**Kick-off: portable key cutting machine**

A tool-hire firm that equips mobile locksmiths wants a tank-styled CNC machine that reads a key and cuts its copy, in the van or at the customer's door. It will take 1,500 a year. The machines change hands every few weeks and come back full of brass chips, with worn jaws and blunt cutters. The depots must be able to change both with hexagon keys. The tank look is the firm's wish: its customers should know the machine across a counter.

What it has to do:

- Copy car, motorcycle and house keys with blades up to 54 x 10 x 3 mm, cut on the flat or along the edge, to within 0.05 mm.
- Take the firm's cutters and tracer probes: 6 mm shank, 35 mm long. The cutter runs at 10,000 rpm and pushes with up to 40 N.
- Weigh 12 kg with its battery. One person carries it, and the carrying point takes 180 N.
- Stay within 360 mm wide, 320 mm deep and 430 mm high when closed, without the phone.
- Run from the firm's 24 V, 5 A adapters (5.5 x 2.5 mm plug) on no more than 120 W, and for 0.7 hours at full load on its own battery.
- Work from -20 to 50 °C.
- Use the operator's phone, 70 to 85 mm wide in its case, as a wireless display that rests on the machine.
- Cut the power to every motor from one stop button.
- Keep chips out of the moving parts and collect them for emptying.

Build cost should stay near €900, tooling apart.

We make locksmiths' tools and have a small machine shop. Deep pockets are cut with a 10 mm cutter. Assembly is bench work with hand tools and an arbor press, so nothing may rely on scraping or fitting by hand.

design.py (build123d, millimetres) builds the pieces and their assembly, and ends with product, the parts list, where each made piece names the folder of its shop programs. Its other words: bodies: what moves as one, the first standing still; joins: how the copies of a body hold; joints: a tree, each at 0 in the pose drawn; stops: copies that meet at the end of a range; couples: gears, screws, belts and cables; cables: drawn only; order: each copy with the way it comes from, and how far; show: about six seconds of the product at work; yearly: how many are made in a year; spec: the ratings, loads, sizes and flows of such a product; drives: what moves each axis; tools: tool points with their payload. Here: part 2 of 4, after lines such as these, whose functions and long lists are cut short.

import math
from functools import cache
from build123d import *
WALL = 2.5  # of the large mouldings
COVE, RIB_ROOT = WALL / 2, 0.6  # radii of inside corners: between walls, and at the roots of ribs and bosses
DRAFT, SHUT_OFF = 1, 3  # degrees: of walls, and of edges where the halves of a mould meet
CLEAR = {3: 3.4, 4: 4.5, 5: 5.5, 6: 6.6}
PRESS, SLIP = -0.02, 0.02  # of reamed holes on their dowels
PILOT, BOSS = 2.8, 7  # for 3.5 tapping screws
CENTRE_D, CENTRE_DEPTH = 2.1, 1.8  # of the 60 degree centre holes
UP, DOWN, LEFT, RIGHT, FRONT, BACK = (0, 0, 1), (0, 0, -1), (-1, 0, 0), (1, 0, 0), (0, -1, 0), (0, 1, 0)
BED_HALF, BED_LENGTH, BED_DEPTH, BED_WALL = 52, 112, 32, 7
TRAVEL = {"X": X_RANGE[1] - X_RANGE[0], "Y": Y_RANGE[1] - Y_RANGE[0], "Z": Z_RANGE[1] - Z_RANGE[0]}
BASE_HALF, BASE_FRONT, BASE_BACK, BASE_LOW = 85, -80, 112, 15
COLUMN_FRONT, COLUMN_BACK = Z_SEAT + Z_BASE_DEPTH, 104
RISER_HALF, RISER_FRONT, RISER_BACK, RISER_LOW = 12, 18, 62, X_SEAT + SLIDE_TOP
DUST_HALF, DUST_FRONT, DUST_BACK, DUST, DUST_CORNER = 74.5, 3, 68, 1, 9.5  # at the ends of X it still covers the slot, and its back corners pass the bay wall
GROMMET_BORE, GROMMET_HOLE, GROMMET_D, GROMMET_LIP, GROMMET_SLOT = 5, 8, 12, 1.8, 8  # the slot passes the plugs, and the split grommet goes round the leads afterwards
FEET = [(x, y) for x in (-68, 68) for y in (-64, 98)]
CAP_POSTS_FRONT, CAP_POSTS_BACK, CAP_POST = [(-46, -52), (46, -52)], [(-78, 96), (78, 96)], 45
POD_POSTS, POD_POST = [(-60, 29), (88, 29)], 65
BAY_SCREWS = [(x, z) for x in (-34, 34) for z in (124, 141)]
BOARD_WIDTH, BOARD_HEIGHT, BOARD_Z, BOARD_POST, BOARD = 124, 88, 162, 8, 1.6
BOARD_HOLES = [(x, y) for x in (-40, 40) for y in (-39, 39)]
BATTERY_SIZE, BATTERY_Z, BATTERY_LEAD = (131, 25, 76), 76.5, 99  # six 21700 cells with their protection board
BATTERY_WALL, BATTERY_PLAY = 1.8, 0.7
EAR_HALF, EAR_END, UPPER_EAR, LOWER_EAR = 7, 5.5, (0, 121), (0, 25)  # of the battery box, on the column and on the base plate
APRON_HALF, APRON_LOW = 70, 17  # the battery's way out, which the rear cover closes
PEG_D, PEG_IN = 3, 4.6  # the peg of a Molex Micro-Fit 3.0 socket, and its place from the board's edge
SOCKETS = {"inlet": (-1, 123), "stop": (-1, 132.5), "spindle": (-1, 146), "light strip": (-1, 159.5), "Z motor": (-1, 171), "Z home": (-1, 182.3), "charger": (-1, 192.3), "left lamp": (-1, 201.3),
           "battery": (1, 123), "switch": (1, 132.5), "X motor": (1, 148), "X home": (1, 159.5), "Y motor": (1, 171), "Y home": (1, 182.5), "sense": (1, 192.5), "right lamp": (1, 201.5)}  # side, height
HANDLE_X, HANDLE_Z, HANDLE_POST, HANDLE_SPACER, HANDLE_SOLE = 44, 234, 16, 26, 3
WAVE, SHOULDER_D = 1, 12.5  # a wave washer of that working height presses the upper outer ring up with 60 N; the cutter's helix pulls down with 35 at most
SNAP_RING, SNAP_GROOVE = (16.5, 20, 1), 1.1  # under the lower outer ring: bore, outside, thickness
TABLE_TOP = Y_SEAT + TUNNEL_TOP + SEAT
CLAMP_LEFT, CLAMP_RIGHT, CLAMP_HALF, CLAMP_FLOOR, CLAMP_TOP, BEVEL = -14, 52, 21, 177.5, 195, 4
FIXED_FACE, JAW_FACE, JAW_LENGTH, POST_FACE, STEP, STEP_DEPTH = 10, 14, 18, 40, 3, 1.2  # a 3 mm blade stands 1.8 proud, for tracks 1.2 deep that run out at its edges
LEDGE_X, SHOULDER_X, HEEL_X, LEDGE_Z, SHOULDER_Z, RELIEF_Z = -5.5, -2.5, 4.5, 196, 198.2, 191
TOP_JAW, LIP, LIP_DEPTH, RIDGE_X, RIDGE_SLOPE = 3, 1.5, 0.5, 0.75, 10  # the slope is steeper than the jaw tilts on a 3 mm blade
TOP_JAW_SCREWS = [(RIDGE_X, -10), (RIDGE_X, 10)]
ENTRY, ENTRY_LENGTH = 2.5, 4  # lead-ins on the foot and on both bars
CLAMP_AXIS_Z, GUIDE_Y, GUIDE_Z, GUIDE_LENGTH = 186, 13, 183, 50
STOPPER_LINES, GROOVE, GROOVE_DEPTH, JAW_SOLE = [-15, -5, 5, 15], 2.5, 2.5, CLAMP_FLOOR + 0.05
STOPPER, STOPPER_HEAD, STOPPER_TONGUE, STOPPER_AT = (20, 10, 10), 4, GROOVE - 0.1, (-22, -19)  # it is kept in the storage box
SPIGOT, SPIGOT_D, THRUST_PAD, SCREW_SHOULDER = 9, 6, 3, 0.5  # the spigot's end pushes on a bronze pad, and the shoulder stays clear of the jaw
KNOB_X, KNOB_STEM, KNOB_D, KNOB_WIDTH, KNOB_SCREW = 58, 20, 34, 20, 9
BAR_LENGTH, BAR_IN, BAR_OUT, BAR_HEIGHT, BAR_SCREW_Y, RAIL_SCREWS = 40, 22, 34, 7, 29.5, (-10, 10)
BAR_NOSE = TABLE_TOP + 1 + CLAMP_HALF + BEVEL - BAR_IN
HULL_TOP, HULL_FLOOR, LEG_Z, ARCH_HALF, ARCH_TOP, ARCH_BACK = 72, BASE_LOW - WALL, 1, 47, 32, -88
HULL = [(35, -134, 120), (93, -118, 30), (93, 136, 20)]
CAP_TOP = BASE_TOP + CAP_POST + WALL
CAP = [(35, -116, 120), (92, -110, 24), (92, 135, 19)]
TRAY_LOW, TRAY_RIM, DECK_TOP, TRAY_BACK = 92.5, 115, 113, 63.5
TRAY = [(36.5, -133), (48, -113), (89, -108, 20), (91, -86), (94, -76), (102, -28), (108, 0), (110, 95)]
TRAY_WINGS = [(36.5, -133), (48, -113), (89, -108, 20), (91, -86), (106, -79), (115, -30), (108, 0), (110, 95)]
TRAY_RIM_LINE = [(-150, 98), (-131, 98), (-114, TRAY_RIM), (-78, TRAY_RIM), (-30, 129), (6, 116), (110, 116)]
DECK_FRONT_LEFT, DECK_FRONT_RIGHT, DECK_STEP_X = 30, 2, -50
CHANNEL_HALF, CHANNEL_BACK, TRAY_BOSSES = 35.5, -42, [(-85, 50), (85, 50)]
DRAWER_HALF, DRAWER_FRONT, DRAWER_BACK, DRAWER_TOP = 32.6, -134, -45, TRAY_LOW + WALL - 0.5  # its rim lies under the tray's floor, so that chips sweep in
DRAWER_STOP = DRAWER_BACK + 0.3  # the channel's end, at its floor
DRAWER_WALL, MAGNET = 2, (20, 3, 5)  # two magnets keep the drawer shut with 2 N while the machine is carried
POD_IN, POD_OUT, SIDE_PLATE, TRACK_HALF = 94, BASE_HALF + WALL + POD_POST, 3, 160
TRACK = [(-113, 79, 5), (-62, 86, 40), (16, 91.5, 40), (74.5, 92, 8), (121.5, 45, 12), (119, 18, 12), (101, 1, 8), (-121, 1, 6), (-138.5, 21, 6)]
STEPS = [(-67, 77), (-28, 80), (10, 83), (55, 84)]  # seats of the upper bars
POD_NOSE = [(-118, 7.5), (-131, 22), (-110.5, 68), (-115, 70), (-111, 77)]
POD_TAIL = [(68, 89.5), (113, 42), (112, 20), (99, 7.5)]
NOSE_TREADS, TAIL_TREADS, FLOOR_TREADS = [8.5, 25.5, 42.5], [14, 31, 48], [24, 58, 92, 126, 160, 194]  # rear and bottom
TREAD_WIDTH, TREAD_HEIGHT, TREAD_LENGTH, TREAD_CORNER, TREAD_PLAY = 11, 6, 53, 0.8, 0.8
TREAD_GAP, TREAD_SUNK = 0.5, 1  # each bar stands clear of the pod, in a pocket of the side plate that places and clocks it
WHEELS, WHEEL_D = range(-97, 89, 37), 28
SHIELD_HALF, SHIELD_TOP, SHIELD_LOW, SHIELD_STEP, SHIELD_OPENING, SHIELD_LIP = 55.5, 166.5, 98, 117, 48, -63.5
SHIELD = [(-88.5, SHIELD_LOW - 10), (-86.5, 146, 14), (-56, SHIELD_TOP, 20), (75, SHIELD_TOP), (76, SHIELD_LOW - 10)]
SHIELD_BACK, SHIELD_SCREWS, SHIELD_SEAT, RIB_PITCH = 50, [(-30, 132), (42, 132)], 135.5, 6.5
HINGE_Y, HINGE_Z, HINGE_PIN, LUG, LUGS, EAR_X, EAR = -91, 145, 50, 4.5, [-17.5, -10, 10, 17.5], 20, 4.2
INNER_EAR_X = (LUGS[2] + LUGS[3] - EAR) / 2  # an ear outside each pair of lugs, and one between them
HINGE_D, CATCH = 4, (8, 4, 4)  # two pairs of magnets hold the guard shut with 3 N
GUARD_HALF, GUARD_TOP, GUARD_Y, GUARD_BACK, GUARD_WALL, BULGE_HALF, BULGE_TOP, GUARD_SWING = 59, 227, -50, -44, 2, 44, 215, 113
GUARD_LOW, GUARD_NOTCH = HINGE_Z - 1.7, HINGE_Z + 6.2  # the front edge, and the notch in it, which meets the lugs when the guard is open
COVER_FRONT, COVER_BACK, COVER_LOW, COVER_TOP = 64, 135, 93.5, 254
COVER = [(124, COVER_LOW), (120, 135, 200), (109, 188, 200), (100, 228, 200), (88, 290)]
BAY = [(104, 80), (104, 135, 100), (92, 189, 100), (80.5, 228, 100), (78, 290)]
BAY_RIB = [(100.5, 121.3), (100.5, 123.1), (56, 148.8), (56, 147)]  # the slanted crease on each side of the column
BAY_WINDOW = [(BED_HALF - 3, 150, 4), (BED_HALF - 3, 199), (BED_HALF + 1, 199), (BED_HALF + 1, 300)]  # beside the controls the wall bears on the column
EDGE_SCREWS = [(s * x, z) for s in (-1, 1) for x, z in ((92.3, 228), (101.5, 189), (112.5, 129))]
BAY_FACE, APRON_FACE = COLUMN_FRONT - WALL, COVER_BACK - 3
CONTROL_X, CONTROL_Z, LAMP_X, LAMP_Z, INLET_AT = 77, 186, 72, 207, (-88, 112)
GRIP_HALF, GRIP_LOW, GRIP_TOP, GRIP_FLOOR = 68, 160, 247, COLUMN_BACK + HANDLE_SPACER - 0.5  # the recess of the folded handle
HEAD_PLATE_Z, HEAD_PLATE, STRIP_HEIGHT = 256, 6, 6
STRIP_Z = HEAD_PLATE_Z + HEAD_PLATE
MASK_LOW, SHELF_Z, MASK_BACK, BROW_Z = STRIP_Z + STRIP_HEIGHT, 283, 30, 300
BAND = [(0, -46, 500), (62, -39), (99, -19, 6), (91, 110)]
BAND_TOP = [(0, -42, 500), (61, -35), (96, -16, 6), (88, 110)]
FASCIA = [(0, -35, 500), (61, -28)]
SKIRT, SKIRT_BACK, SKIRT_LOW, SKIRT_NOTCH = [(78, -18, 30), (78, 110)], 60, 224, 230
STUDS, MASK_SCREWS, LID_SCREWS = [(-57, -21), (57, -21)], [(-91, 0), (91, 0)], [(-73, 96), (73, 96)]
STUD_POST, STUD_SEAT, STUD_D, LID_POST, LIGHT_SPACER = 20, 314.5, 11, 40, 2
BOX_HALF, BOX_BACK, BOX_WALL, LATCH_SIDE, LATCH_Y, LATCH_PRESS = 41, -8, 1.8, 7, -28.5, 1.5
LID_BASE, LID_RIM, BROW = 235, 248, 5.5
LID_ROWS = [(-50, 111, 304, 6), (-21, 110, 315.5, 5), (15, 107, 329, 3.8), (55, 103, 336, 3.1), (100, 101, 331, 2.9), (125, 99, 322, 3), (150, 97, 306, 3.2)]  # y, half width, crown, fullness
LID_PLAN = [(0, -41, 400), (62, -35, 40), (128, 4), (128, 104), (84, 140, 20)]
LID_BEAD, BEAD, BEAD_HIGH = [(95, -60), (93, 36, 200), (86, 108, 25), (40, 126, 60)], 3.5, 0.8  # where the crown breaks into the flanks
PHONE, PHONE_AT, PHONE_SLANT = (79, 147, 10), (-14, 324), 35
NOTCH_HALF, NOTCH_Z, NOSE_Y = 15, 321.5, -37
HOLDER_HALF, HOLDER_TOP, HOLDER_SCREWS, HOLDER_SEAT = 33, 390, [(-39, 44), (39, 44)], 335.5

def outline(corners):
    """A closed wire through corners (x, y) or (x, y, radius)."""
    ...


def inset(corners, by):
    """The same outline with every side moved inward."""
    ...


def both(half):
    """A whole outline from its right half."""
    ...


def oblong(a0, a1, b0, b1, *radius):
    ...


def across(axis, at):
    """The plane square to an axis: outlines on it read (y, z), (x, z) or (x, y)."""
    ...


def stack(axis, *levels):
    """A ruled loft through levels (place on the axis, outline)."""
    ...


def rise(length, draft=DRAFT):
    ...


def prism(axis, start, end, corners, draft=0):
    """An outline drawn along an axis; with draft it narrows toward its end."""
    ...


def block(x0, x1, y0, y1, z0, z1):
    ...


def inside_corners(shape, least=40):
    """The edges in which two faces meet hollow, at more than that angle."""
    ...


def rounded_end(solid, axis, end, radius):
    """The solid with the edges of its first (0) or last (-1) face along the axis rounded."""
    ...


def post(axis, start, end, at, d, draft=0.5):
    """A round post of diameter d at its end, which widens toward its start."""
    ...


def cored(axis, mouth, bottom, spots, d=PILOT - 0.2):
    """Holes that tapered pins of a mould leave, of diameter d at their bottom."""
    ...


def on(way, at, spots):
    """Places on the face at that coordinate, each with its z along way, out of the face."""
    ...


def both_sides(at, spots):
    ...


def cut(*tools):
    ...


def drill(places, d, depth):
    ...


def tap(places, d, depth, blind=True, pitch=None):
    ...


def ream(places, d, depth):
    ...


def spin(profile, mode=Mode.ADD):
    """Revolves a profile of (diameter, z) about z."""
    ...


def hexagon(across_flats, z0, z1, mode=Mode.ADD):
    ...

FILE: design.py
# ---------------------------------------------------------------- clamp
def stopper_grooves(x0, x1):
    cut(*[block(x0, x1, y - GROOVE / 2, y + GROOVE / 2, CLAMP_TOP - GROOVE_DEPTH, SHOULDER_Z) for y in STOPPER_LINES])


def make_clamp_body():
    foot, step = CLAMP_HALF + BEVEL, FIXED_FACE - STEP
    front = [(CLAMP_LEFT, TABLE_TOP), (CLAMP_LEFT, RELIEF_Z), (LEDGE_X, RELIEF_Z), (LEDGE_X, LEDGE_Z), (SHOULDER_X, LEDGE_Z), (SHOULDER_X, SHOULDER_Z), (HEEL_X, SHOULDER_Z), (HEEL_X, CLAMP_TOP),
             (step, CLAMP_TOP), (step, CLAMP_TOP - STEP_DEPTH), (FIXED_FACE, CLAMP_TOP - STEP_DEPTH), (FIXED_FACE, CLAMP_FLOOR), (POST_FACE, CLAMP_FLOOR), (POST_FACE, CLAMP_TOP),
             (CLAMP_RIGHT, CLAMP_TOP), (CLAMP_RIGHT, TABLE_TOP)]
    with BuildPart() as body:
        add(prism("Y", -foot - 1, foot + 1, front))
        add(prism("X", CLAMP_LEFT - 1, CLAMP_RIGHT + 1, both([(foot, TABLE_TOP - 1), (foot, TABLE_TOP + 1), (CLAMP_HALF, TABLE_TOP + 1 + BEVEL), (CLAMP_HALF, SHOULDER_Z + 1)])), mode=Mode.INTERSECT)
        cut(*[prism("Z", TABLE_TOP, CLAMP_FLOOR, [(CLAMP_LEFT, s * (foot - ENTRY)), (CLAMP_LEFT + ENTRY_LENGTH, s * foot), (CLAMP_LEFT, s * foot)]) for s in (-1, 1)])
        stopper_grooves(CLAMP_LEFT, FIXED_FACE)
        ream(on(LEFT, CLAMP_LEFT, [(-GUIDE_Y, GUIDE_Z), (GUIDE_Y, GUIDE_Z)]), 6 + PRESS, FIXED_FACE - CLAMP_LEFT)
        tap(on(RIGHT, CLAMP_RIGHT, [(0, CLAMP_AXIS_Z)]), 8, CLAMP_RIGHT - POST_FACE, blind=False)
        tap(on(UP, SHOULDER_Z, TOP_JAW_SCREWS), 4, 8.5)
    return body.part


def make_top_jaw():  # it lies flat on the shoulder, and rocks on its back edge when a blade is under its lip; the screws' heads then bear on its ridge, in line with their shanks
    top = SHOULDER_Z + TOP_JAW
    with BuildPart() as jaw:
        add(prism("Y", -CLAMP_HALF, CLAMP_HALF, [(LEDGE_X, SHOULDER_Z), (HEEL_X, SHOULDER_Z), (HEEL_X, top), (RIDGE_X, top), (LEDGE_X, top - rise(RIDGE_X - LEDGE_X, RIDGE_SLOPE))]))
        add(block(LEDGE_X, LEDGE_X + LIP, -CLAMP_HALF, CLAMP_HALF, SHOULDER_Z - LIP_DEPTH, SHOULDER_Z))
        drill(on(UP, top, TOP_JAW_SCREWS), CLEAR[4], TOP_JAW)
    return jaw.part


def make_key_stopper():  # its tongue stands in a groove of the jaws, and the key's tip or shoulder is set against it
    length, width, high = STOPPER
    with BuildPart() as stopper:
        add(prism("X", -length / 2, length / 2, both([(width / 2, 0), (width / 2, STOPPER_HEAD), (STOPPER_TONGUE / 2, STOPPER_HEAD), (STOPPER_TONGUE / 2, high)])))
    return stopper.part


def make_thrust_pad():
    with BuildPart() as thrust_pad:
        spin(oblong(0, SPIGOT_D, 0, THRUST_PAD))
    return thrust_pad.part


JAW_BACK = JAW_FACE + JAW_LENGTH
KEEPER, KEEPER_AT = 3, (JAW_BACK - SPIGOT / 2, 3.6)


def make_clamp_jaw():
    with BuildPart() as jaw:
        add(block(JAW_FACE, JAW_BACK, -CLAMP_HALF, CLAMP_HALF, JAW_SOLE, CLAMP_TOP))
        cut(block(JAW_FACE, JAW_FACE + STEP, -CLAMP_HALF, CLAMP_HALF, CLAMP_TOP - STEP_DEPTH, CLAMP_TOP), block(JAW_BACK - 10, JAW_BACK, -CLAMP_HALF, CLAMP_HALF, CLAMP_TOP - 3, CLAMP_TOP))
        stopper_grooves(JAW_FACE, JAW_BACK)
        ream(on(LEFT, JAW_FACE, [(-GUIDE_Y, GUIDE_Z), (GUIDE_Y, GUIDE_Z)]), 6.03, JAW_LENGTH)
        drill(on(RIGHT, JAW_BACK, [(0, CLAMP_AXIS_Z)]), SPIGOT_D + 0.1, SPIGOT + THRUST_PAD)
        ream(on(UP, CLAMP_TOP - 3, [KEEPER_AT]), KEEPER + PRESS, CLAMP_TOP - 3 - JAW_SOLE)
    return jaw.part


def clamp_bar(heel):
    """The section of the bars that reach over the clamp's bevelled foot."""
    toe = CLAMP_HALF + BEVEL + 1
    under = [(toe - 0.5, TABLE_TOP + 0.5), (BAR_OUT - 1.5, TABLE_TOP + 0.5), (BAR_OUT - 1.5, TABLE_TOP)] if heel else [(toe, TABLE_TOP)]
    return [(BAR_IN, TABLE_TOP + BAR_HEIGHT), (BAR_IN, BAR_NOSE), *under, (BAR_OUT, TABLE_TOP), (BAR_OUT, TABLE_TOP + BAR_HEIGHT)]


def bar_entries():
    cut(*[prism("Z", TABLE_TOP, TABLE_TOP + BAR_HEIGHT, [(s * BAR_LENGTH / 2, BAR_IN + ENTRY), (s * (BAR_LENGTH / 2 - ENTRY_LENGTH), BAR_IN), (s * BAR_LENGTH / 2, BAR_IN)]) for s in (-1, 1)])


def make_clamp_rail():
    with BuildPart() as rail:
        add(prism("X", -BAR_LENGTH / 2, BAR_LENGTH / 2, clamp_bar(False)))
        bar_entries()
        drill(on(UP, TABLE_TOP + BAR_HEIGHT, [(x, BAR_SCREW_Y) for x in RAIL_SCREWS]), CLEAR[4], BAR_HEIGHT)
    return rail.part


def make_clamp_lock():  # rocks on its heel
    with BuildPart() as lock:
        add(prism("X", -BAR_LENGTH / 2, BAR_LENGTH / 2, clamp_bar(True)))
        bar_entries()
        drill(on(UP, TABLE_TOP + BAR_HEIGHT, [(0, BAR_SCREW_Y)]), 5.3, BAR_HEIGHT)
    return lock.part


SCREW_END, SEAT_LENGTH, FLAT_AT = KNOB_X - JAW_BACK, 16, -2.5
KEEPER_GROOVE = [-(SPIGOT + KEEPER) / 2 - 0.1, (KEEPER - SPIGOT) / 2 + 0.8]  # the pin only draws the jaw back, however the pad wears
CLAMP_SCREW = [(5.4, -SPIGOT), (6, -SPIGOT + 0.3), (6, KEEPER_GROOVE[0]), (4, KEEPER_GROOVE[0]), (4, KEEPER_GROOVE[1]), (6, KEEPER_GROOVE[1]), (6, SCREW_SHOULDER), (7, SCREW_SHOULDER), (8, SCREW_SHOULDER + 0.5), (8, SCREW_END),
               (6, SCREW_END), (6, SCREW_END + SEAT_LENGTH - 0.3), (5.4, SCREW_END + SEAT_LENGTH)]  # spigot with the keeper's groove, M8, the knob's seat


def make_clamp_screw():
    with BuildPart() as screw:
        spin([(0, CENTRE_DEPTH - SPIGOT), (CENTRE_D, -SPIGOT), *CLAMP_SCREW, (0, SCREW_END + SEAT_LENGTH)])
        cut(block(-3, 3, -3, FLAT_AT, SCREW_END + 4, SCREW_END + SEAT_LENGTH))  # flat for the knob's set screw
    return screw.part


KNOB = [(14, 0), (15, 0.5), (15, KNOB_STEM), (KNOB_D - 3, KNOB_STEM), (KNOB_D, KNOB_STEM + 1.5), (KNOB_D, KNOB_STEM + KNOB_WIDTH - 4), (KNOB_D - 2, KNOB_STEM + KNOB_WIDTH - 1.5), (KNOB_D - 6, KNOB_STEM + KNOB_WIDTH)]


def make_clamp_knob():
    with BuildPart() as knob:
        spin([(0, 0), *KNOB, (0, KNOB_STEM + KNOB_WIDTH)])
        ream(on(DOWN, 0, [(0, 0)]), 6 + SLIP, SEAT_LENGTH + 1)
        tap(on(FRONT, -7.5, [(0, KNOB_SCREW)]), 4, 7.5, blind=False)
    return knob.part


def make_tread_bar():
    with BuildPart() as bar:
        add(prism("Z", -TREAD_LENGTH, 0, oblong(-TREAD_WIDTH / 2, TREAD_WIDTH / 2, -TREAD_HEIGHT / 2, TREAD_HEIGHT / 2, TREAD_CORNER)))
        tap(on(UP, 0, [(0, 0)]), 3, 9)
    return bar.part


# ---------------------------------------------------------------- boards and light strip
MAIN_BOARD = both([(EAR_HALF + 1, UPPER_EAR[1] + EAR_END + 1 - BOARD_Z), (EAR_HALF + 1, -BOARD_HEIGHT / 2), (BOARD_WIDTH / 2, -BOARD_HEIGHT / 2), (BOARD_WIDTH / 2, BOARD_HEIGHT / 2)])  # notched for the battery box's ear


def make_main_board():
    with BuildPart() as board:
        add(prism("Z", 0, BOARD, MAIN_BOARD))
        drill(on(UP, BOARD, BOARD_HOLES), 3.2, BOARD)
        drill(on(UP, BOARD, [(-side * (BOARD_WIDTH / 2 - PEG_IN), z - BOARD_Z) for side, z in (SOCKETS["inlet"], SOCKETS["battery"])]), PEG_D, BOARD)
    return board.part


LIGHT_BOARD, LIGHT_SOCKET = both([(20, -34.5), (60, -30.5), (83, -18.5), (83, -3), (69, -3), (69, -11), (65, -15), (20, -18)]), (-76, -3)


def make_light_board():
    with BuildPart() as board:
        add(prism("Z", 0, BOARD, LIGHT_BOARD))
        drill(on(UP, BOARD, STUDS), 3.2, BOARD)
    return board.part


def horseshoe(half):
    """A whole outline from a right half that starts and ends on the middle line."""
    return [*half, *((-c[0], *c[1:]) for c in half[-2:0:-1])]


def make_diffuser():
    outer, inner = inset(both(BAND), -1)[:3], inset(both(BAND), 6)[:2]
    with BuildPart() as diffuser:
        add(prism("Z", 0, STRIP_HEIGHT, horseshoe([*outer, (outer[2][0] - 1.5, 8, 2), (84, 8, 2), (84, -8, 3), (90, -17, 2), inner[1], inner[0]])))
        drill(on(UP, STRIP_HEIGHT, MASK_SCREWS), CLEAR[4], STRIP_HEIGHT)
    return diffuser.part


# ---------------------------------------------------------------- mouldings
# Each *_form(w) is a moulding's outer shape, shrunk by w and running on past its open side: the piece is form(0) less the form shrunk by its wall.
def base_shell_form(w):
    past, low = 2 * bool(w), LEG_Z + w
    with BuildPart() as form:
        add(stack("Z", (low, inset(both(HULL), w + rise(HULL_TOP - low))), (HULL_TOP + past, inset(both(HULL), w - rise(past)))))
        cut(prism("X", -100, 100, inset([(ARCH_BACK - 14, -5), (ARCH_BACK + 3, HULL_FLOOR), (150, HULL_FLOOR), (150, -5)], -w)))
        cut(stack("Z", (-2, oblong(-ARCH_HALF - 17 - w, ARCH_HALF + 17 + w, -150, ARCH_BACK + 2 + w)), (ARCH_TOP + w, oblong(-ARCH_HALF - w / 2, ARCH_HALF + w / 2, -150, ARCH_BACK + w))))
    return form.part


def battery_way():
    return prism("Z", APRON_LOW, CAP_TOP + 1, oblong(-APRON_HALF, APRON_HALF, 124, 150), -SHUT_OFF)


def make_base_shell():
    with BuildPart() as shell:
        add(base_shell_form(0))
        cut(base_shell_form(WALL))
        fillet(inside_corners(shell.part), COVE)
        cut(battery_way())
        drill(both_sides(HULL[-1][0], POD_POSTS), 19.5, 2 * WALL)
        drill(on(UP, BASE_LOW, FEET), CLEAR[4], WALL)
    return shell.part


def base_cap_form(w):
    with BuildPart() as form:
        add(stack("Z", (HULL_TOP - 2 * bool(w), inset(both(HULL), w - 0.4)), (HULL_TOP + 3.5 - w / 2, inset(both(HULL), w - 0.3)), (CAP_TOP - w, inset(both(CAP), w))))
    return form.part


def make_base_cap():
    with BuildPart() as cap:
        add(base_cap_form(0))
        cut(base_cap_form(WALL))
        fillet(inside_corners(cap.part), COVE)
        cut(battery_way())
        cut(prism("Z", CAP_TOP + 1, CAP_TOP - WALL - 0.5, both([(80, -29, 5), (80, 86, 3), (APRON_HALF, 86, 3), (APRON_HALF, 131)]), DRAFT))
        drill(on(UP, CAP_TOP, CAP_POSTS_FRONT + CAP_POSTS_BACK), CLEAR[4], WALL)
        drill(on(UP, CAP_TOP, TRAY_BOSSES), 3.9, WALL)
    return cap.part


def tray_form(w):
    low, wings = inset(both(TRAY), w), inset(both(TRAY_WINGS), w)
    side = 140 if w else 105.3
    left, right, step = DECK_FRONT_LEFT + WALL - w, DECK_FRONT_RIGHT + WALL - w, DECK_STEP_X + WALL - w
    with BuildPart() as form:
        add(stack("Z", (TRAY_LOW + w, low), (97 + w / 2, inset(low, -0.1)), (107 + w / 2, inset(wings, -0.3)), (132, inset(wings, -0.8))))
        cut(prism("Z", TRAY_LOW - 1, DECK_TOP - WALL + w, [(-side - 0.6, left), (step, left), (step, right), (side, right), (side + 2, 100), (-side - 2, 100)], DRAFT))  # the raised deck
        add([post("Z", TRAY_LOW + w + 1, CAP_TOP + w, spot, 14 - 2 * w, DRAFT) for spot in CAP_POSTS_FRONT])
    return form.part


def tray_sky():
    """All above the tray's rim."""
    return prism("X", -160, 160, [(-170, 98), *TRAY_RIM_LINE[1:-1], (130, 116), (130, 170), (-170, 170)])


def drawer_way():
    """The inside of the channel, which runs out through the prow: there its sides are the mould's shut-off."""
    low, high = CAP_TOP + WALL, 120
    sides = lambda z: oblong(-DRAWER_HALF - rise(z - low, SHUT_OFF), DRAWER_HALF + rise(z - low, SHUT_OFF), -175, DRAWER_STOP + rise(z - low), 2 * COVE)
    return rounded_end(stack("Z", (low, sides(low)), (high, sides(high))), Axis.Z, 0, COVE)


def tray_end():
    """All behind the tray, whose deck reaches on into the bay."""
    return (prism("Z", CAP_TOP - 1, 118, both([(165, 135), (165, TRAY_BACK - 1.9), (101, TRAY_BACK - 1.9), (100, BAY_FACE - 2.3)]), SHUT_OFF)
            + prism("Z", CAP_TOP - 1, DECK_TOP - WALL, oblong(-160, 160, TRAY_BACK - 1.9, 130), SHUT_OFF))


def make_tray():
    foot = both([(35.5, -126), (46.5, -111.5), (87.5, -106.5, 19), (90.5, 100)])
    floor, reach = TRAY_LOW + WALL, RISER_HALF + TRAVEL["X"] / 2 + 1.5
    with BuildPart() as skirt:
        add(prism("Z", DECK_TOP - 1, CAP_TOP, foot, 0.5))
        cut(prism("Z", CAP_TOP - 1, DECK_TOP, inset(foot, 1.8), 0.5), tray_form(WALL / 2), tray_sky(), tray_end())
    with BuildPart() as channel:
        add(prism("Z", TRAY_LOW + 1, CAP_TOP, oblong(-CHANNEL_HALF, CHANNEL_HALF, -150, CHANNEL_BACK, WALL), DRAFT))
        add(prism("Z", TRAY_LOW, TRAY_LOW + 1, oblong(-CHANNEL_HALF - 2, CHANNEL_HALF + 2, -155, CHANNEL_BACK + 2)))
        fillet(inside_corners(channel.part), COVE)
        add(prism("Z", TRAY_LOW + 1, CAP_TOP, inset(both(TRAY), 0.5), DRAFT), mode=Mode.INTERSECT)
    with BuildPart() as tray:
        add(tray_form(0))
        cut(tray_form(WALL), tray_sky())
        fillet(inside_corners(tray.part, 70).filter_by_position(Axis.Z, TRAY_LOW - 1, TRAY_RIM), COVE)
        fillet([edge for edge in inside_corners(tray.part) if edge.length > 40 and edge.center().Z > 100], COVE)  # the creases inside the wings
        cut(tray_end())
        add(skirt.part)
        add([prism("Z", DECK_TOP - 1, CAP_TOP, [(x * (1 + k / abs(x)), y + j, *r) for k, j, *r in ((-3.7, -3.7, 3.5), (4.4, -3.7), (4.4, 3.7), (-3.7, 3.7, 3.5))], 0.7) for x, y in TRAY_BOSSES])
        fillet(inside_corners(tray.part, 70).filter_by_position(Axis.Z, TRAY_LOW - 1, DECK_TOP - 2), RIB_ROOT)
        add(channel.part)
        cut(drawer_way())
        cored("Z", CAP_TOP, DECK_TOP - WALL - 2, TRAY_BOSSES, 2.3)
        drill(on(DOWN, CAP_TOP, CAP_POSTS_FRONT), CLEAR[4], WALL)
        add(prism("Z", DECK_TOP - 1, DECK_TOP + 1.5, oblong(-reach, reach, DECK_FRONT_RIGHT + 1.4, DECK_FRONT_RIGHT + 3.4), DRAFT))  # a lip under the dust cover's front edge
        fillet(inside_corners(tray.part).filter_by_position(Axis.Z, DECK_TOP - 0.1, DECK_TOP + 0.1), RIB_ROOT)
        cut(prism("Z", DECK_TOP + 2, DECK_TOP - WALL - COVE, oblong(-reach, reach, DECK_FRONT_RIGHT + 3.2, RISER_BACK + 2, 3), DRAFT))
        cut(*[prism("Z", floor + 0.5, floor - 0.6, oblong(x - 1.5, x + 1.5, -28 + k * -3, 26), 20) for k, x in enumerate(range(-95, -66, 7))])
        cut(*[prism("Z", DECK_TOP + 0.5, DECK_TOP - 0.6, oblong(s * x - 1.7, s * x + 1.7, front - 1, TRAY_BACK - 3), 20) for s, front in ((-1, DECK_FRONT_LEFT), (1, DECK_FRONT_RIGHT)) for x in range(58, 101, 7)])
    return tray.part


def chip_drawer_form(w):
    with BuildPart() as form:
        add(prism("Z", DRAWER_TOP + 2 * bool(w), CAP_TOP + WALL + w, oblong(-DRAWER_HALF + w, DRAWER_HALF - w, DRAWER_FRONT + w, DRAWER_BACK - w, 4 - w), DRAFT))
        fillet(form.edges().group_by(Axis.Z)[0], 1.5 * DRAWER_WALL - w)
    return form.part


def make_chip_drawer():
    with BuildPart() as drawer:
        add(chip_drawer_form(0))
        cut(chip_drawer_form(DRAWER_WALL))
        add(prism("Z", DRAWER_TOP, DRAWER_TOP - WALL, both([(13, DRAWER_FRONT - 6, 2), (18, DRAWER_FRONT + 1)]), DRAFT))  # grip
    return drawer.part


def tread_seats():
    """For each tread bar the middle of its seat on the pod, and the way along that side."""
    rows = [(POD_NOSE[1], POD_NOSE[2], NOSE_TREADS), (POD_NOSE[0], POD_NOSE[1], [10]), (POD_TAIL[0], POD_TAIL[1], TAIL_TREADS), (POD_TAIL[3], POD_NOSE[0], FLOOR_TREADS)]
    seats = [(Vector(*a) + (way := (Vector(*b) - Vector(*a)).normalized()) * s, way) for a, b, distances in rows for s in distances]
    return seats + [(Vector(*step), Vector(1, 0)) for step in STEPS]


def beside(seat, along, out):
    at, way = seat
    return tuple(at + way * along + Vector(-way.Y, way.X) * out)[:2]


def tread_spots():
    return [beside(seat, 0, TREAD_GAP + TREAD_HEIGHT / 2) for seat in tread_seats()]


def tread_pockets():
    """They run out through the plate's edge where a bar lies close to it."""
    edge, half, pockets = outline(TRACK), TREAD_WIDTH / 2 + 0.15, []
    for seat in tread_seats():
        low, high = TREAD_GAP - 0.15, TREAD_GAP + TREAD_HEIGHT + 0.15
        high += 4 * (min(edge.distance_to((*beside(seat, along, high), 0)) for along in (-half, half)) < 1.2)
        pockets.append(prism("X", POD_OUT - 0.5, POD_OUT + TREAD_SUNK, [beside(seat, *corner) for corner in oblong(-half, half, low, high)], SHUT_OFF))
    return pockets


def track_pod_form(w):
    half = TREAD_WIDTH / 2 + TREAD_PLAY
    top = [corner for y, z in STEPS for corner in ((y - half, z + 2), (y - half, z), (y + half, z), (y + half, z + TREAD_HEIGHT - 0.5))]
    with BuildPart() as form:
        add(prism("X", POD_OUT + 2 * bool(w), POD_IN + w, inset(POD_NOSE + top + POD_TAIL, w), 0.5))
        add([post("X", POD_IN + w + 1, BASE_HALF + w, spot, 18 - 2 * w, DRAFT) for spot in POD_POSTS])
    return form.part


def tread_links():
    """The black ribs between the bars."""
    seats = tread_seats()
    ribs = [(seats[k], -8.5) for k in (1, 2, 5, 6)] + [(seats[0], -7.5), (seats[4], -7.5), (seats[6], 8.5), (seats[7], -17)] + [(seat, 17) for seat in seats[7:13]]
    return [prism("X", POD_OUT, POD_IN, [beside(seat, s + a, out) for a, out in ((-1.3, -1.5), (1.3, -1.5), (1.3, TREAD_HEIGHT - 1), (-1.3, TREAD_HEIGHT - 1))], 0.5) for seat, s in ribs]


@cache
def make_right_track_pod():
    with BuildPart() as pod:
        add(track_pod_form(0))
        cut(track_pod_form(WALL))
        fillet(inside_corners(pod.part), COVE)
        add(tread_links())
        fillet(inside_corners(pod.part), RIB_ROOT)
        drill(on(LEFT, BASE_HALF, POD_POSTS), CLEAR[5], WALL)
    return pod.part


def make_left_track_pod():
    with BuildPart() as pod:
        mirror(make_right_track_pod(), Plane.YZ)
    return pod.part


FENDER = [(-100, 52, 3), (84, 52, 3), (62, 79, 3), (-96, 68, 3)]


def fender(w):
    return prism("X", POD_OUT + 1 - 2 * bool(w), TRACK_HALF - w, inset(FENDER, w), 8)


@cache
def make_right_side_plate():
    face = POD_OUT + SIDE_PLATE
    with BuildPart() as plate:
        add(prism("X", POD_OUT, face, TRACK, DRAFT))
        add(fender(0))
        cut(fender(WALL), *tread_pockets())
        for y in WHEELS:  # road wheels in relief
            for d, high in ((WHEEL_D, 3), (14, 2)):
                add(post("X", face - 1, face + high, (y, POD_POSTS[0][1]), d, 2) - post("X", face + high, face - 1, (y, POD_POSTS[0][1]), d - 3.6, 2))
        drill(on(RIGHT, face, tread_spots()), CLEAR[3], SIDE_PLATE)
        drill(on(RIGHT, face, POD_POSTS), CLEAR[5], SIDE_PLATE)
    return plate.part


def make_left_side_plate():
    with BuildPart() as plate:
        mirror(make_right_side_plate(), Plane.YZ)
    return plate.part


def shield_form(w):
    with BuildPart() as form:
        add(prism("X", -70, 70, inset(SHIELD, w)))
        add(prism("Y", -100, 90, both([(SHIELD_HALF - w + rise(SHIELD_TOP - 70, 0.6), 70), (SHIELD_HALF - w, SHIELD_TOP + 1)])), mode=Mode.INTERSECT)
    return form.part


def shield_floor():
    """All below the shield's rim, and behind its open end."""
    return prism("X", -110, 110, [(-140, 50), (-140, SHIELD_LOW), (-3, SHIELD_LOW), (0, SHIELD_STEP), (SHIELD_BACK - 2, SHIELD_STEP), (SHIELD_BACK + 1, SHIELD_TOP + 0.1), (110, SHIELD_TOP + 0.1), (110, 50)])


def shield_opening():
    return prism("Z", SHIELD_TOP + 1, SHIELD_TOP - 9, oblong(-SHIELD_OPENING - 0.2, SHIELD_OPENING + 0.2, SHIELD_LIP - 0.2, 60, 3), DRAFT)


def make_motor_shield():
    lug = [(HINGE_Y - LUG - 1, SHIELD_LOW), (HINGE_Y - LUG, HINGE_Z + LUG, LUG - 0.1), (HINGE_Y + 13, HINGE_Z + LUG), (HINGE_Y + 13, SHIELD_LOW)]
    lines = [side * k * RIB_PITCH for side in (-1, 1) for k in (0.5, 3.5, 4.5, 5.5, 6.5, 7.5)]
    flanks = [y for y in (SHIELD_SCREWS[0][0] + k * RIB_PITCH for k in range(-3, 13)) if all(abs(y - screw_y) > 6 for screw_y, _ in SHIELD_SCREWS)]
    with BuildPart() as grooves:
        add([prism("Y", -100, SHIELD_LIP - 2, [(x - 1.7, 200), (x + 1.7, 200), (x + 0.5, 80), (x - 0.5, 80)]) for x in lines])
        add([prism("X", -70, 70, [(y - 1.7, 200), (y + 1.7, 200), (y + 0.5, 80), (y - 0.5, 80)]) for y in flanks])
        cut(shield_form(0.7))
    with BuildPart() as shield:
        add(shield_form(0))
        cut(grooves.part)
        add([prism("X", x - 2, x + 2, lug) & prism("Z", SHIELD_LOW, HINGE_Z + 9, oblong(x - 1.7, x + 1.7, -110, -60), 0.5) for x in LUGS])
        cut(shield_form(WALL), shield_floor(), shield_opening())
        add([stack("Z", *((h, oblong(*sorted((s * (BED_HALF + rise(SHIELD_TOP - h, 0.7) - rise(SHIELD_TOP - SHIELD_SEAT, 0.7)), s * (SHIELD_HALF - 1))), y - half, y + half)) for h, half in ((z - 5, 4), (SHIELD_TOP - 1, 4.7))))
             for s in (-1, 1) for y, z in SHIELD_SCREWS])  # pads
        drill(both_sides(SHIELD_HALF + 1, SHIELD_SCREWS), CLEAR[4], 6)
        drill(both_sides(EAR_X - 1, [(HINGE_Y, HINGE_Z)]), HINGE_D - 0.1, 12)
    return shield.part


def guard_form(w):
    back, low, cove, edge = GUARD_BACK + 2 * bool(w), 120, GUARD_WALL / 2 + w, 1.5 * GUARD_WALL - w
    with BuildPart() as form:
        add(prism("Y", GUARD_Y + w + 0.5, -100, oblong(-BULGE_HALF + w, BULGE_HALF - w, low, BULGE_TOP - w, 7 - w), 3))
        add(prism("X", -60, 60, inset([(HINGE_Y - 4, 110), (HINGE_Y - 3, HINGE_Z + 7, 20), (-68, BULGE_TOP + 8), (-30, BULGE_TOP + 8), (-30, 110)], w)), mode=Mode.INTERSECT)
        fillet(form.edges().filter_by(lambda e: e.bounding_box().max.Y < GUARD_Y), edge)
        add(rounded_end(prism("Y", back, GUARD_Y + w, oblong(-GUARD_HALF + w, GUARD_HALF - w, low - 10, GUARD_TOP - w, 8 - w), 2), Axis.Y, 0, edge))
        fillet(inside_corners(form.part), cove)
    return form.part


def guard_seat():
    """The room of the shield's nose and of the table under the guard; its faces lean open toward the back."""
    lean = lambda y: (y, SHIELD_TOP + math.copysign(rise(y - GUARD_Y, SHUT_OFF), y - GUARD_Y))
    nose = prism("X", -100, 100, [(HINGE_Y, GUARD_LOW), (HINGE_Y + 0.5, GUARD_LOW + 0.1), (HINGE_Y + 1.5, HINGE_Z + 3.8), (-82, 151.5), lean(-58), lean(0), (0, 80), (HINGE_Y, 80)])
    return nose + prism("Y", -40, SHIELD_LIP - 4, oblong(-SHIELD_OPENING, SHIELD_OPENING, 100, TABLE_TOP + 1.5), SHUT_OFF)


def guard_hem():
    """All under the guard's front edge, with the notch for the shield's lugs; its faces lean open toward the front."""
    return prism("Y", HINGE_Y, -140, both([(100, 80), (100, GUARD_LOW), (EAR_X + 0.1, GUARD_LOW), (EAR_X + 0.1, GUARD_NOTCH)]), -SHUT_OFF)

def make_guard():
    ear = [(HINGE_Y - 4.2, HINGE_Z - 4.2, 4), (HINGE_Y + 4.2, HINGE_Z - 4.2, 4), (HINGE_Y + 4.2, HINGE_Z + 3.5, 3), (HINGE_Y - 1, HINGE_Z + 11), (HINGE_Y - 4.2, HINGE_Z + 2)]
    drafted = lambda x0, x1: stack("Y", *((HINGE_Y + y, inset(oblong(x0, x1, 130, 170), rise(y, 0.6))) for y in (-4.3, 0, 4.3)))
    with BuildPart() as guard:
        add(guard_form(0))
        cut(guard_form(GUARD_WALL), guard_seat(), guard_hem())
        add([prism("X", -40, 40, ear) & drafted(*sorted((s * x, s * (x + EAR)))) for s in (-1, 1) for x in (EAR_X, INNER_EAR_X)])
        drill(both_sides(BULGE_HALF, [(HINGE_Y, HINGE_Z)]), HINGE_D + 0.2, BULGE_HALF - INNER_EAR_X + 1)
    return guard.part


def bay_recess(w):
    return rounded_end(prism("Y", COVER_FRONT + 1 - 2 * bool(w), COLUMN_FRONT - w, inset(both(BAY), w - WALL), 3), Axis.Y, -1, COVE + WALL - w)


def make_bay_wall():
    with BuildPart() as wall:
        add([prism("Y", COVER_FRONT + WALL, COVER_FRONT, both(COVER), DRAFT), bay_recess(0)])
        cut(bay_recess(WALL))
        cut(*bay_trim())
        fillet(inside_corners(wall.part), COVE)
        add([prism("Y", BAY_FACE + 0.5, BAY_FACE - 0.8, [(s * x, z) for x, z in BAY_RIB], 10) for s in (-1, 1)])
        cut(prism("Y", COLUMN_FRONT + 1, BAY_FACE - 0.5, both(BAY_WINDOW), DRAFT))
        for spots, d in ((BAY_SCREWS, CLEAR[4]), ([(-CONTROL_X, CONTROL_Z), (CONTROL_X, CONTROL_Z)], 16.2), ([(-LAMP_X, LAMP_Z), (LAMP_X, LAMP_Z)], 8)):
            drill(on(FRONT, BAY_FACE, spots), d, WALL)
        drill(on(FRONT, COVER_FRONT, EDGE_SCREWS), 3.9, WALL)
    return wall.part


def bay_trim():
    return [prism("X", -170, 170, [(COVER_FRONT - 1, z), (COVER_FRONT + 3, z - way * rise(4)), (COLUMN_FRONT + 1, z - way), (COLUMN_FRONT + 1, z + way * 80), (COVER_FRONT - 1, z + way * 80)]) for z, way in ((COVER_TOP, 1), (COVER_LOW + WALL + 0.7, -1))]


def rear_cover_form(w):
    front, foot, knee = COVER_FRONT + WALL, Vector(*COVER[0]), Vector(*COVER[1][:2])
    flank = [tuple(foot + (foot - knee) / 2)[:2], *COVER[1:]]
    shelf = [(90, CAP_TOP, *[WALL + w] * bool(w)), (91, COVER_LOW, COVE), (150, COVER_LOW), (150, 300)]
    levels = [(front - 2 * bool(w), 0, 0), (116 - w / 5, 1.5, 0.8), (129 - w / 2, 7, 1.1), (COVER_BACK - w, 17, 1.3)]  # y, and how far the section has moved in and up
    tapered = lambda half, share: stack("Y", *((y, inset(both([(c[0] - narrow * share, c[1] + up, *c[2:]) for c in half]), w)) for y, narrow, up in levels))
    with BuildPart() as form:
        add(tapered(flank, 1))
        if w:  # the flanks' facets run into each other on the inside
            fillet([edge for y, *_ in levels[1:] for edge in form.edges().filter_by_position(Axis.Y, y - 0.1, y + 0.1).filter_by_position(Axis.Z, CAP_TOP, 280)], 2 * WALL)
        add(tapered(shelf, 1 / 3), mode=Mode.INTERSECT)
        cut(prism("Y", COVER_BACK + 1, GRIP_FLOOR - w, oblong(-GRIP_HALF - w, GRIP_HALF + w, GRIP_LOW - w, GRIP_TOP + w, 4 + w), 3))
        for x, z in EDGE_SCREWS:  # channels behind the screw bosses
            side = math.copysign(1, x)
            cut(prism("Y", COVER_BACK + 1, front + 13 - w, oblong(*sorted((x - side * (4.2 + w), x + side * 30)), z - 4.5 - w, z + 4.5 + w, 3 + w), DRAFT))
    return form.part


def rear_cover_trim():
    """The open top under the lid, and the open bottom over the base cap."""
    return (prism("X", -170, 170, [(COVER_FRONT + WALL - 1, COVER_TOP + 1), (COVER_BACK + 45, COVER_TOP - 5), (COVER_BACK + 45, 340), (COVER_FRONT + WALL - 1, 340)]),
            prism("Y", COVER_FRONT, APRON_FACE, both([(85, CAP_TOP - 10), (85, CAP_TOP + 10)]), 3))


def inlet_hole():
    return on(BACK, COVER_BACK, [INLET_AT])


def make_rear_cover():
    front, grips = COVER_FRONT + WALL, [(-HANDLE_X, HANDLE_Z), (HANDLE_X, HANDLE_Z)]
    open_top, open_bottom = rear_cover_trim()
    apron = both([(APRON_HALF - 0.5, APRON_LOW + 0.5), (APRON_HALF - 0.5 + rise(CAP_TOP - APRON_LOW, SHUT_OFF), CAP_TOP + 3)])
    with BuildPart() as cover:
        add(rear_cover_form(0))
        cut(rear_cover_form(WALL), open_top)
        fillet(inside_corners(cover.part), COVE)
        cut(open_bottom)
        add([post("Y", front + 12, front, spot, BOSS) for spot in EDGE_SCREWS])
        add(prism("Y", APRON_FACE, COVER_BACK, apron, DRAFT))
        cored("Y", front, front + 14, EDGE_SCREWS)
        drill(on(BACK, GRIP_FLOOR, grips), HANDLE_POST + 0.6, WALL)
        drill(inlet_hole(), 12.2, WALL)
        cut(*[prism("Y", face + 1, face - WALL - 0.2, oblong(x - 1.5, x + 1.5, z, z + 26, 1.2), DRAFT) for x in range(-48, 49, 8) for face, z in ((COVER_BACK, 126), (GRIP_FLOOR, 192))])  # vents
    return cover.part


def battery_box_form(w):
    (width, depth, height), more = BATTERY_SIZE, BATTERY_PLAY + BATTERY_WALL - w
    with BuildPart() as form:
        add(prism("Y", COLUMN_BACK - 2 * bool(w), COLUMN_BACK + depth + more, oblong(-width / 2 - more, width / 2 + more, BATTERY_Z - height / 2 - more, BATTERY_Z + height / 2 + more, 4 - w), DRAFT))
        fillet(form.edges().group_by(Axis.Y)[-1], 1.5 * BATTERY_WALL - w)
    return form.part


def battery_notch():
    return prism("Y", COLUMN_BACK - 1, COLUMN_BACK + 10, oblong(BATTERY_SIZE[0] / 2 - 1, BATTERY_SIZE[0] / 2 + 6, BATTERY_LEAD - 4, BATTERY_LEAD + 4), 3)


BATTERY_FLOOR = BATTERY_Z - BATTERY_SIZE[2] / 2 - BATTERY_PLAY - BATTERY_WALL


def before_lower_ear(front_low, back_low):
    """From the box's rim back to its lower ear, up into its floor."""
    return stack("Y", *((y, oblong(-half, half, low, BATTERY_FLOOR + 1.2)) for y, half, low in ((COLUMN_BACK, EAR_HALF + 0.5, front_low), (BASE_BACK, EAR_HALF, back_low))))


def make_battery_box():
    with BuildPart() as box:
        add([battery_box_form(0), before_lower_ear(BATTERY_FLOOR - 0.3, BATTERY_FLOOR - 0.5)])
        add(prism("Y", COLUMN_BACK, COLUMN_BACK + WALL, oblong(-EAR_HALF, EAR_HALF, UPPER_EAR[1] - 12, UPPER_EAR[1] + EAR_END, 3), DRAFT))
        add(prism("Y", BASE_BACK, BASE_BACK + WALL, both([(EAR_HALF, LOWER_EAR[1] - EAR_END, 3), (EAR_HALF, BATTERY_FLOOR + 1.2)]), DRAFT))
        cut(battery_box_form(BATTERY_WALL), battery_notch())
        drill(on(FRONT, COLUMN_BACK, [UPPER_EAR]) + on(FRONT, BASE_BACK, [LOWER_EAR]), CLEAR[4], WALL)
    return box.part


def skirt_form(w):
    with BuildPart() as form:
        add(prism("Z", HEAD_PLATE_Z + 2 * bool(w), SKIRT_LOW - 2 * bool(w), inset(both(SKIRT), w), DRAFT))
    return form.part


def skirt_trim():
    """The open back, and the lower edge, which steps up to free the tools' set screws."""
    return (prism("X", -130, 130, [(SKIRT_BACK, HEAD_PLATE_Z + 0.1), (SKIRT_BACK - 3, SKIRT_LOW - 5), (150, SKIRT_LOW - 5), (150, HEAD_PLATE_Z + 0.1)]),
            prism("Y", -60, 150, [(-25, SKIRT_LOW - 5), (-23, SKIRT_NOTCH), (130, SKIRT_NOTCH), (130, SKIRT_LOW - 5)]))


def make_skirt():
    low, edges = HEAD_PLATE_Z - WALL, [across("Z", z) * outline(inset(both(SKIRT), rise(HEAD_PLATE_Z - z) + 0.2)) for z in (HEAD_PLATE_Z - 1, SKIRT_LOW + 0.5)]
    corner, (open_back, lower_edge) = SKIRT[0][0] - SKIRT[0][2], skirt_trim()
    spots = [(x, SKIRT[0][1], 0) for x in range(8, -corner, -4)] + [(-corner - 30 * math.sin(a), SKIRT[0][1] + 30 - 30 * math.cos(a), 0) for a in (k * math.pi / 24 for k in range(13))]
    with BuildPart() as skirt:
        add(skirt_form(0))
        add(prism("Z", HEAD_PLATE_Z, low, inset(both(BAND), 1), DRAFT))
        cut(open_back)
        fillet(inside_corners(skirt.part), COVE)
        add([Solid.make_loft([Wire.make_circle(r, Plane(edge.closest_points(Vector(x, y, edge.center().Z))[0])) for edge, r in zip(edges, (1.3, 0.9))]) for x, y, _ in spots])  # ribs
        cut(skirt_form(WALL), lower_edge)
        drill(on(UP, HEAD_PLATE_Z, STUDS), CLEAR[3], WALL)
        drill(on(UP, HEAD_PLATE_Z, MASK_SCREWS), 3.9, WALL)
    return skirt.part


def mask_form(w):
    with BuildPart() as form:
        add(stack("Z", (MASK_LOW - 0.1 * bool(w), inset(both(BAND), w)), (MASK_LOW + 2 - w / 4, inset(both(BAND), w + 0.05)), (SHELF_Z - w, inset(both(BAND_TOP), w - w * 0.15))))
    return form.part


def mask_trim():
    return prism("Z", MASK_LOW - 1, SHELF_Z + 0.1, both([(0, 130), (130, 130), (130, MASK_BACK), (76, MASK_BACK), (76, -5.3, 6)])[1:], -SHUT_OFF)


def make_mask():
    board_top = STRIP_Z + LIGHT_SPACER + BOARD
    with BuildPart() as mask:
        add(mask_form(0))
        for s in (-1, 1):  # plates at the ends of the band
            add(stack("Z", (MASK_LOW, [(s * 83, -28.6), (s * 95, -22.1), (s * 94, -20.3), (s * 82, -26.8)]), (SHELF_Z - 1, [(s * 86, -22.8), (s * 93, -19), (s * 92, -17.2), (s * 85, -21)])))
            cut(*[Location((s * x, y, 0), (0, 0, s * 28.5)) * prism("Z", SHELF_Z, 275, oblong(-0.6, 0.6, -3, 1.3), DRAFT) for x, y in ((88.4, -23.6), (90.1, -22.7), (91.8, -21.8))])
        cut(mask_form(WALL))
        fillet([edge for edge in inside_corners(mask.part, 60) if edge in mask.edges(Select.LAST)], COVE)
        cut(mask_trim())
        for s in (-1, 1):  # cheeks beside the storage box, and its guides
            add(prism("Z", SHELF_Z - 1, BROW_Z, [(s * 62, -28), (s * 88, -12), (s * 86.7, -9.9), (s * 62, -25.1)], DRAFT) & prism("Y", -40, 0, [(s * 50, 270), (s * 95, 270), (s * 95, BROW_Z - 8), (s * 50, BROW_Z + 3)]))
            add(prism("Z", SHELF_Z - 1, SHELF_Z + 5, oblong(*sorted((s * (BOX_HALF + 0.2), s * (BOX_HALF + 2))), -24, -7), DRAFT))
        add([post("Z", SHELF_Z - 1, low, spot, d, DRAFT) for low, spots, d in ((board_top, STUDS, 6.5), (MASK_LOW, MASK_SCREWS, BOSS)) for spot in spots])
        roots = inside_corners(mask.part).filter_by_position(Axis.Z, SHELF_Z - WALL - 0.1, SHELF_Z + 0.1)
        fillet([edge for edge in roots if BOX_HALF + 3 < abs(edge.center().X) < 80 and edge.length > 5], RIB_ROOT)  # of the cheeks and the studs' posts
        cored("Z", board_top, SHELF_Z, STUDS, 3.2)
        cored("Z", MASK_LOW, MASK_LOW + 13, MASK_SCREWS)
    return mask.part


def storage_box_form(w):
    half = LATCH_SIDE / 2 + 0.7 + w
    with BuildPart() as form:
        add(prism("Z", BROW_Z + 2 * bool(w), SHELF_Z + w, inset(both([(0, -31, 300), (BOX_HALF, -29.2), (BOX_HALF, BOX_BACK)]), w), DRAFT))
        cut(prism("Z", SHELF_Z - 1, SHELF_Z + LATCH_SIDE + 0.4 + w, oblong(-half, half, LATCH_Y - 0.08 - w, 0), DRAFT))  # tunnel for the latch, behind the spot that is pressed
    return form.part


def press_spot():  # sunk, and open at its top
    return prism("Z", BROW_Z + 1, BROW_Z - 9, oblong(-4.5, 4.5, -35, -30.8), 3)


def make_storage_box():
    face = horseshoe([*FASCIA, (FASCIA[1][0], FASCIA[1][1] + 2.4), (0, FASCIA[0][1] + 2.4, 490)])
    with BuildPart() as box:
        add(storage_box_form(0))
        cut(storage_box_form(BOX_WALL))
        add(prism("Z", BROW_Z, SHELF_Z, face, 0.6))
        fillet(inside_corners(box.part), BOX_WALL / 2)
        cut(press_spot())
    return box.part


@cache
def lid_roof(w):
    """A loft along y through full arches, which lean in from their feet."""
    arches = []
    for k, (y, half, crown, full) in enumerate(LID_ROWS):
        before, after = LID_ROWS[max(k - 1, 0)], LID_ROWS[min(k + 1, len(LID_ROWS) - 1)]
        high = crown - LID_BASE - w * math.hypot(1, (after[2] - before[2]) / (after[0] - before[0]))
        right = []
        for degrees in (0, 12, 24, 34, 42, 50, 60, 74):
            c, s = math.cos(math.radians(degrees)), math.sin(math.radians(degrees))
            r = (c**full + s**full) ** (-1 / full)
            right.append(((half - w - rise(high * r * s, 3)) * r * c, y, LID_BASE + high * r * s))
        points = [*right, (0, y, LID_BASE + high), *((-x, y, z) for x, y, z in reversed(right))]
        arches.append(Wire([Edge.make_spline(points, parameters=[0, 14, 28, 40, 51, 63, 79, 103, 131, 159, 183, 199, 211, 222, 234, 248, 262]), Edge.make_line(points[-1], points[0])]))
    return Solid.make_loft(arches)


def lid_form(w):
    with BuildPart() as form:
        add(lid_roof(w))
        if not w:
            add(lid_roof(-BEAD_HIGH) & prism("Z", 285, 340, both(LID_BEAD), 2) - prism("Z", 340, 285, inset(both(LID_BEAD), BEAD + 1), 1))
        add(prism("Z", LID_RIM - 2 * bool(w), 350, inset(both(LID_PLAN), w - 1.5), 1.5), mode=Mode.INTERSECT)
        cut(*[post("Z", 345, STRIP_Z + LID_POST + WALL - w, spot, 10 + 2 * w, DRAFT) for spot in LID_SCREWS])
        cut(*[post("Z", STUD_SEAT + 6, STUD_SEAT - w, spot, STUD_D + 0.6 + 2 * w, 5) for spot in STUDS])
    return form.part


def lid_mouth(w):
    """The opening under the brow."""
    return lid_roof(w) & prism("Z", LID_RIM - 3, 340, oblong(-140, 140, -49, 12), 3)


def make_lid():
    with BuildPart() as lid:
        add(lid_form(0))
        cut(lid_form(WALL))
        fillet([edge for edge in inside_corners(lid.part) if edge in lid.edges(Select.LAST)], COVE)
        cut(lid_mouth(BROW))
        add([post("Z", STUD_SEAT, SHELF_Z + STUD_POST, spot, 7.5, 0) for spot in STUDS] + [post("Z", HOLDER_SEAT, HOLDER_SEAT - 12, spot, BOSS, 0) for spot in HOLDER_SCREWS])
        drill(on(UP, STUD_SEAT, STUDS), CLEAR[3], 12)
        drill(on(UP, HOLDER_SEAT, HOLDER_SCREWS), PILOT, 12)
        drill(on(DOWN, STRIP_Z + LID_POST, LID_SCREWS), CLEAR[4], WALL)
    return lid.part


PHONE_UP = Vector(math.cos(math.radians(PHONE_SLANT)), math.sin(math.radians(PHONE_SLANT)))
PHONE_OUT = Vector(-PHONE_UP.Y, PHONE_UP.X)


def holder_form(w):
    seat = Vector(*PHONE_AT)
    lip, top = seat + PHONE_OUT * 12, seat + PHONE_UP * ((HOLDER_TOP - seat.Y) / PHONE_UP.Y)
    side = [(lip.X - 14, 295), (lip.X - 7, lip.Y - 1.5), (lip.X, lip.Y), PHONE_AT, (top.X, top.Y), (top.X + 6, top.Y), (top.X + 20, 295)]
    with BuildPart() as form:
        add(prism("X", -50, 50, inset(side, w)))
        add(prism("Y", -50, 110, both([(HOLDER_HALF - w, 290), (HOLDER_HALF - 5 - w, HOLDER_TOP + 5)])), mode=Mode.INTERSECT)
        cut(prism("Z", 345, NOTCH_Z - w, oblong(-NOTCH_HALF - w, NOTCH_HALF + w, -50, seat.X + 3 + w), 2))  # between the two hooks, for a charging plug
        add(prism("Z", 295, NOTCH_Z - w, oblong(-NOTCH_HALF + w, NOTCH_HALF - w, NOSE_Y + w, seat.X), 2))
    return form.part


def holder_ears():
    return [prism("Z", HOLDER_SEAT, HOLDER_SEAT + WALL, [(s * 29.5, y - 7.5), (x + s * 6, y - 6, 3), (x + s * 6, y + 6, 3), (s * 29.5, y + 7)], DRAFT) for (x, y), s in zip(HOLDER_SCREWS, (-1, 1))]


def holder_floor():
    """All below the holder's rim, which follows the lid's crown."""
    crown = [(-70, 296.5), (-21, 316.3, 300), (12, 329, 100), (36, HOLDER_SEAT), (130, HOLDER_SEAT)]
    return prism("X", -90, 90, [*crown, (130, 270), (-70, 270)])


def make_phone_holder():
    with BuildPart() as holder:
        add(holder_form(0))
        cut(holder_floor())
        add(holder_ears())
        cut(holder_form(WALL))
        fillet([edge for edge in inside_corners(holder.part) if edge in holder.edges(Select.LAST)], COVE)
        fillet(inside_corners(holder.part).filter_by_position(Axis.Z, HOLDER_SEAT, HOLDER_TOP), COVE)  # the ears' roots
        drill(on(DOWN, HOLDER_SEAT, HOLDER_SCREWS), 3.9, WALL)
    return holder.part


# ---------------------------------------------------------------- bought parts
HEADS = {"ISO4762": {3: (5.5, 3, 2.5), 4: (7, 4, 3), 5: (8.5, 5, 4), 6: (10, 6, 5)}, "ISO7380": {3: (5.7, 1.65, 2), 4: (7.6, 2.2, 2.5), 5: (9.5, 2.75, 3)}}  # across, high, key


@cache
def screw(name):
    """A screw to its standard's sizes; the face under its head lies on z = 0."""
    kind, size = name.split()
    d, length = (float(v) for v in size.lstrip("M").split("x"))
    shank = [(0, -length), (0.77 * d, -length), (d, -length + 0.12 * d)]
    with BuildPart() as part:
        if kind == "ISO4026":
            spin([*shank, (d, 0), (0, 0)])
            hexagon(d / 2, -0.39 * min(length, d), 0, Mode.SUBTRACT)
        elif kind == "TAPPING":
            spin([(0, -length), (0.2 * d, -length), (d, -length + 0.8 * d), (d, 0), (6.6, 0), (6.6, 1.7), (4.5, 2.9), (0, 2.9)])
            cut(block(-1.8, 1.8, -0.4, 0.4, 1.3, 3), block(-0.4, 0.4, -1.8, 1.8, 1.3, 3))
        else:
            head, high, key = HEADS[kind][d]
            crown = [(head, 0.9 * high), (0.9 * head, high)] if kind == "ISO4762" else [(head, 0.15 * high), (0.91 * head, 0.4 * high), (0.44 * head, high)]
            spin([*shank, (d, 0), (head, 0), *crown, (0, high)])
            hexagon(key, 0.45 * high, high, Mode.SUBTRACT)
    return part.part


def turned(profile):
    with BuildPart() as part:
        spin(profile)
    return part.part


def ring(bore, outside, z0, z1):
    return turned([(bore, z0), (outside, z0), (outside, z1), (bore, z1)])


def dowel(d, length):
    return turned([(0, 0), (d - 0.6, 0), (d, 0.4), (d, length - 0.4), (d - 0.6, length), (0, length)])


def nut(d, across_flats, high):
    with BuildPart() as part:
        hexagon(across_flats, 0, high)
        drill(on(UP, high, [(0, 0)]), d, high)
    return part.part


def standoff(d, across_flats, length, stud=0):
    with BuildPart() as part:
        hexagon(across_flats, 0, length)
        drill(on(UP, length, [(0, 0)]), d, min(length - 1, 14) if stud else length)
        if stud:
            spin([(0, -stud), (0.8 * d, -stud), (d, 0.5 - stud), (d, 0), (0, 0)])
    return part.part


def bearing(size):
    """Inner ring, and outer ring with balls and shields."""
    bore, outside, width, inner = size
    race = outside - (inner - bore)
    track = lambda d, half: [(d, width / 2 + half), (d - 0.8, width / 2 + half), (d - 0.8, width / 2 - half), (d, width / 2 - half)]  # the balls in the inner ring's groove
    return (turned([(inner, 0), (bore, 0), (bore, width), (inner, width), *track(inner, 1)]),
            turned([(inner + 0.1, 0.3), (race, 0.3), (race, 0), (outside, 0), (outside, width), (race, width), (race, width - 0.3), (inner + 0.1, width - 0.3), *track(inner + 0.1, 0.94)]))


def wave_washer(bore, outside, thick):
    """Three waves, at their working height."""
    wave = lambda d: Edge.make_spline([(d / 2 * math.cos(a), d / 2 * math.sin(a), (WAVE - thick) / 2 * (1 + math.cos(3 * a))) for a in (k * math.pi / 18 for k in range(36))], periodic=True)
    with BuildPart() as washer:
        extrude(Face.make_surface_from_curves(wave(bore), wave(outside)), amount=thick, dir=UP)
    return washer.part


def grommet():
    with BuildPart() as rubber:
        for d, low, high, mode in ((GROMMET_D, -GROMMET_LIP, 0, Mode.ADD), (GROMMET_HOLE, 0, DUST, Mode.ADD), (GROMMET_D, DUST, DUST + GROMMET_LIP, Mode.ADD), (GROMMET_BORE, -GROMMET_LIP, DUST + GROMMET_LIP, Mode.SUBTRACT)):
            with BuildSketch(Plane.XY.offset(low)):
                SlotCenterToCenter(GROMMET_SLOT, d)
            extrude(amount=high - low, mode=mode)
        cut(block(-0.1, 0.1, 0, GROMMET_D, -GROMMET_LIP, DUST + GROMMET_LIP))
    return rubber.part


def snap_ring():
    bore, outside, thick = SNAP_RING
    with BuildPart() as wire:
        spin(oblong(bore, outside, -thick, 0))
        cut(block(-2, 2, 0, outside, -thick, 0))
    return wire.part
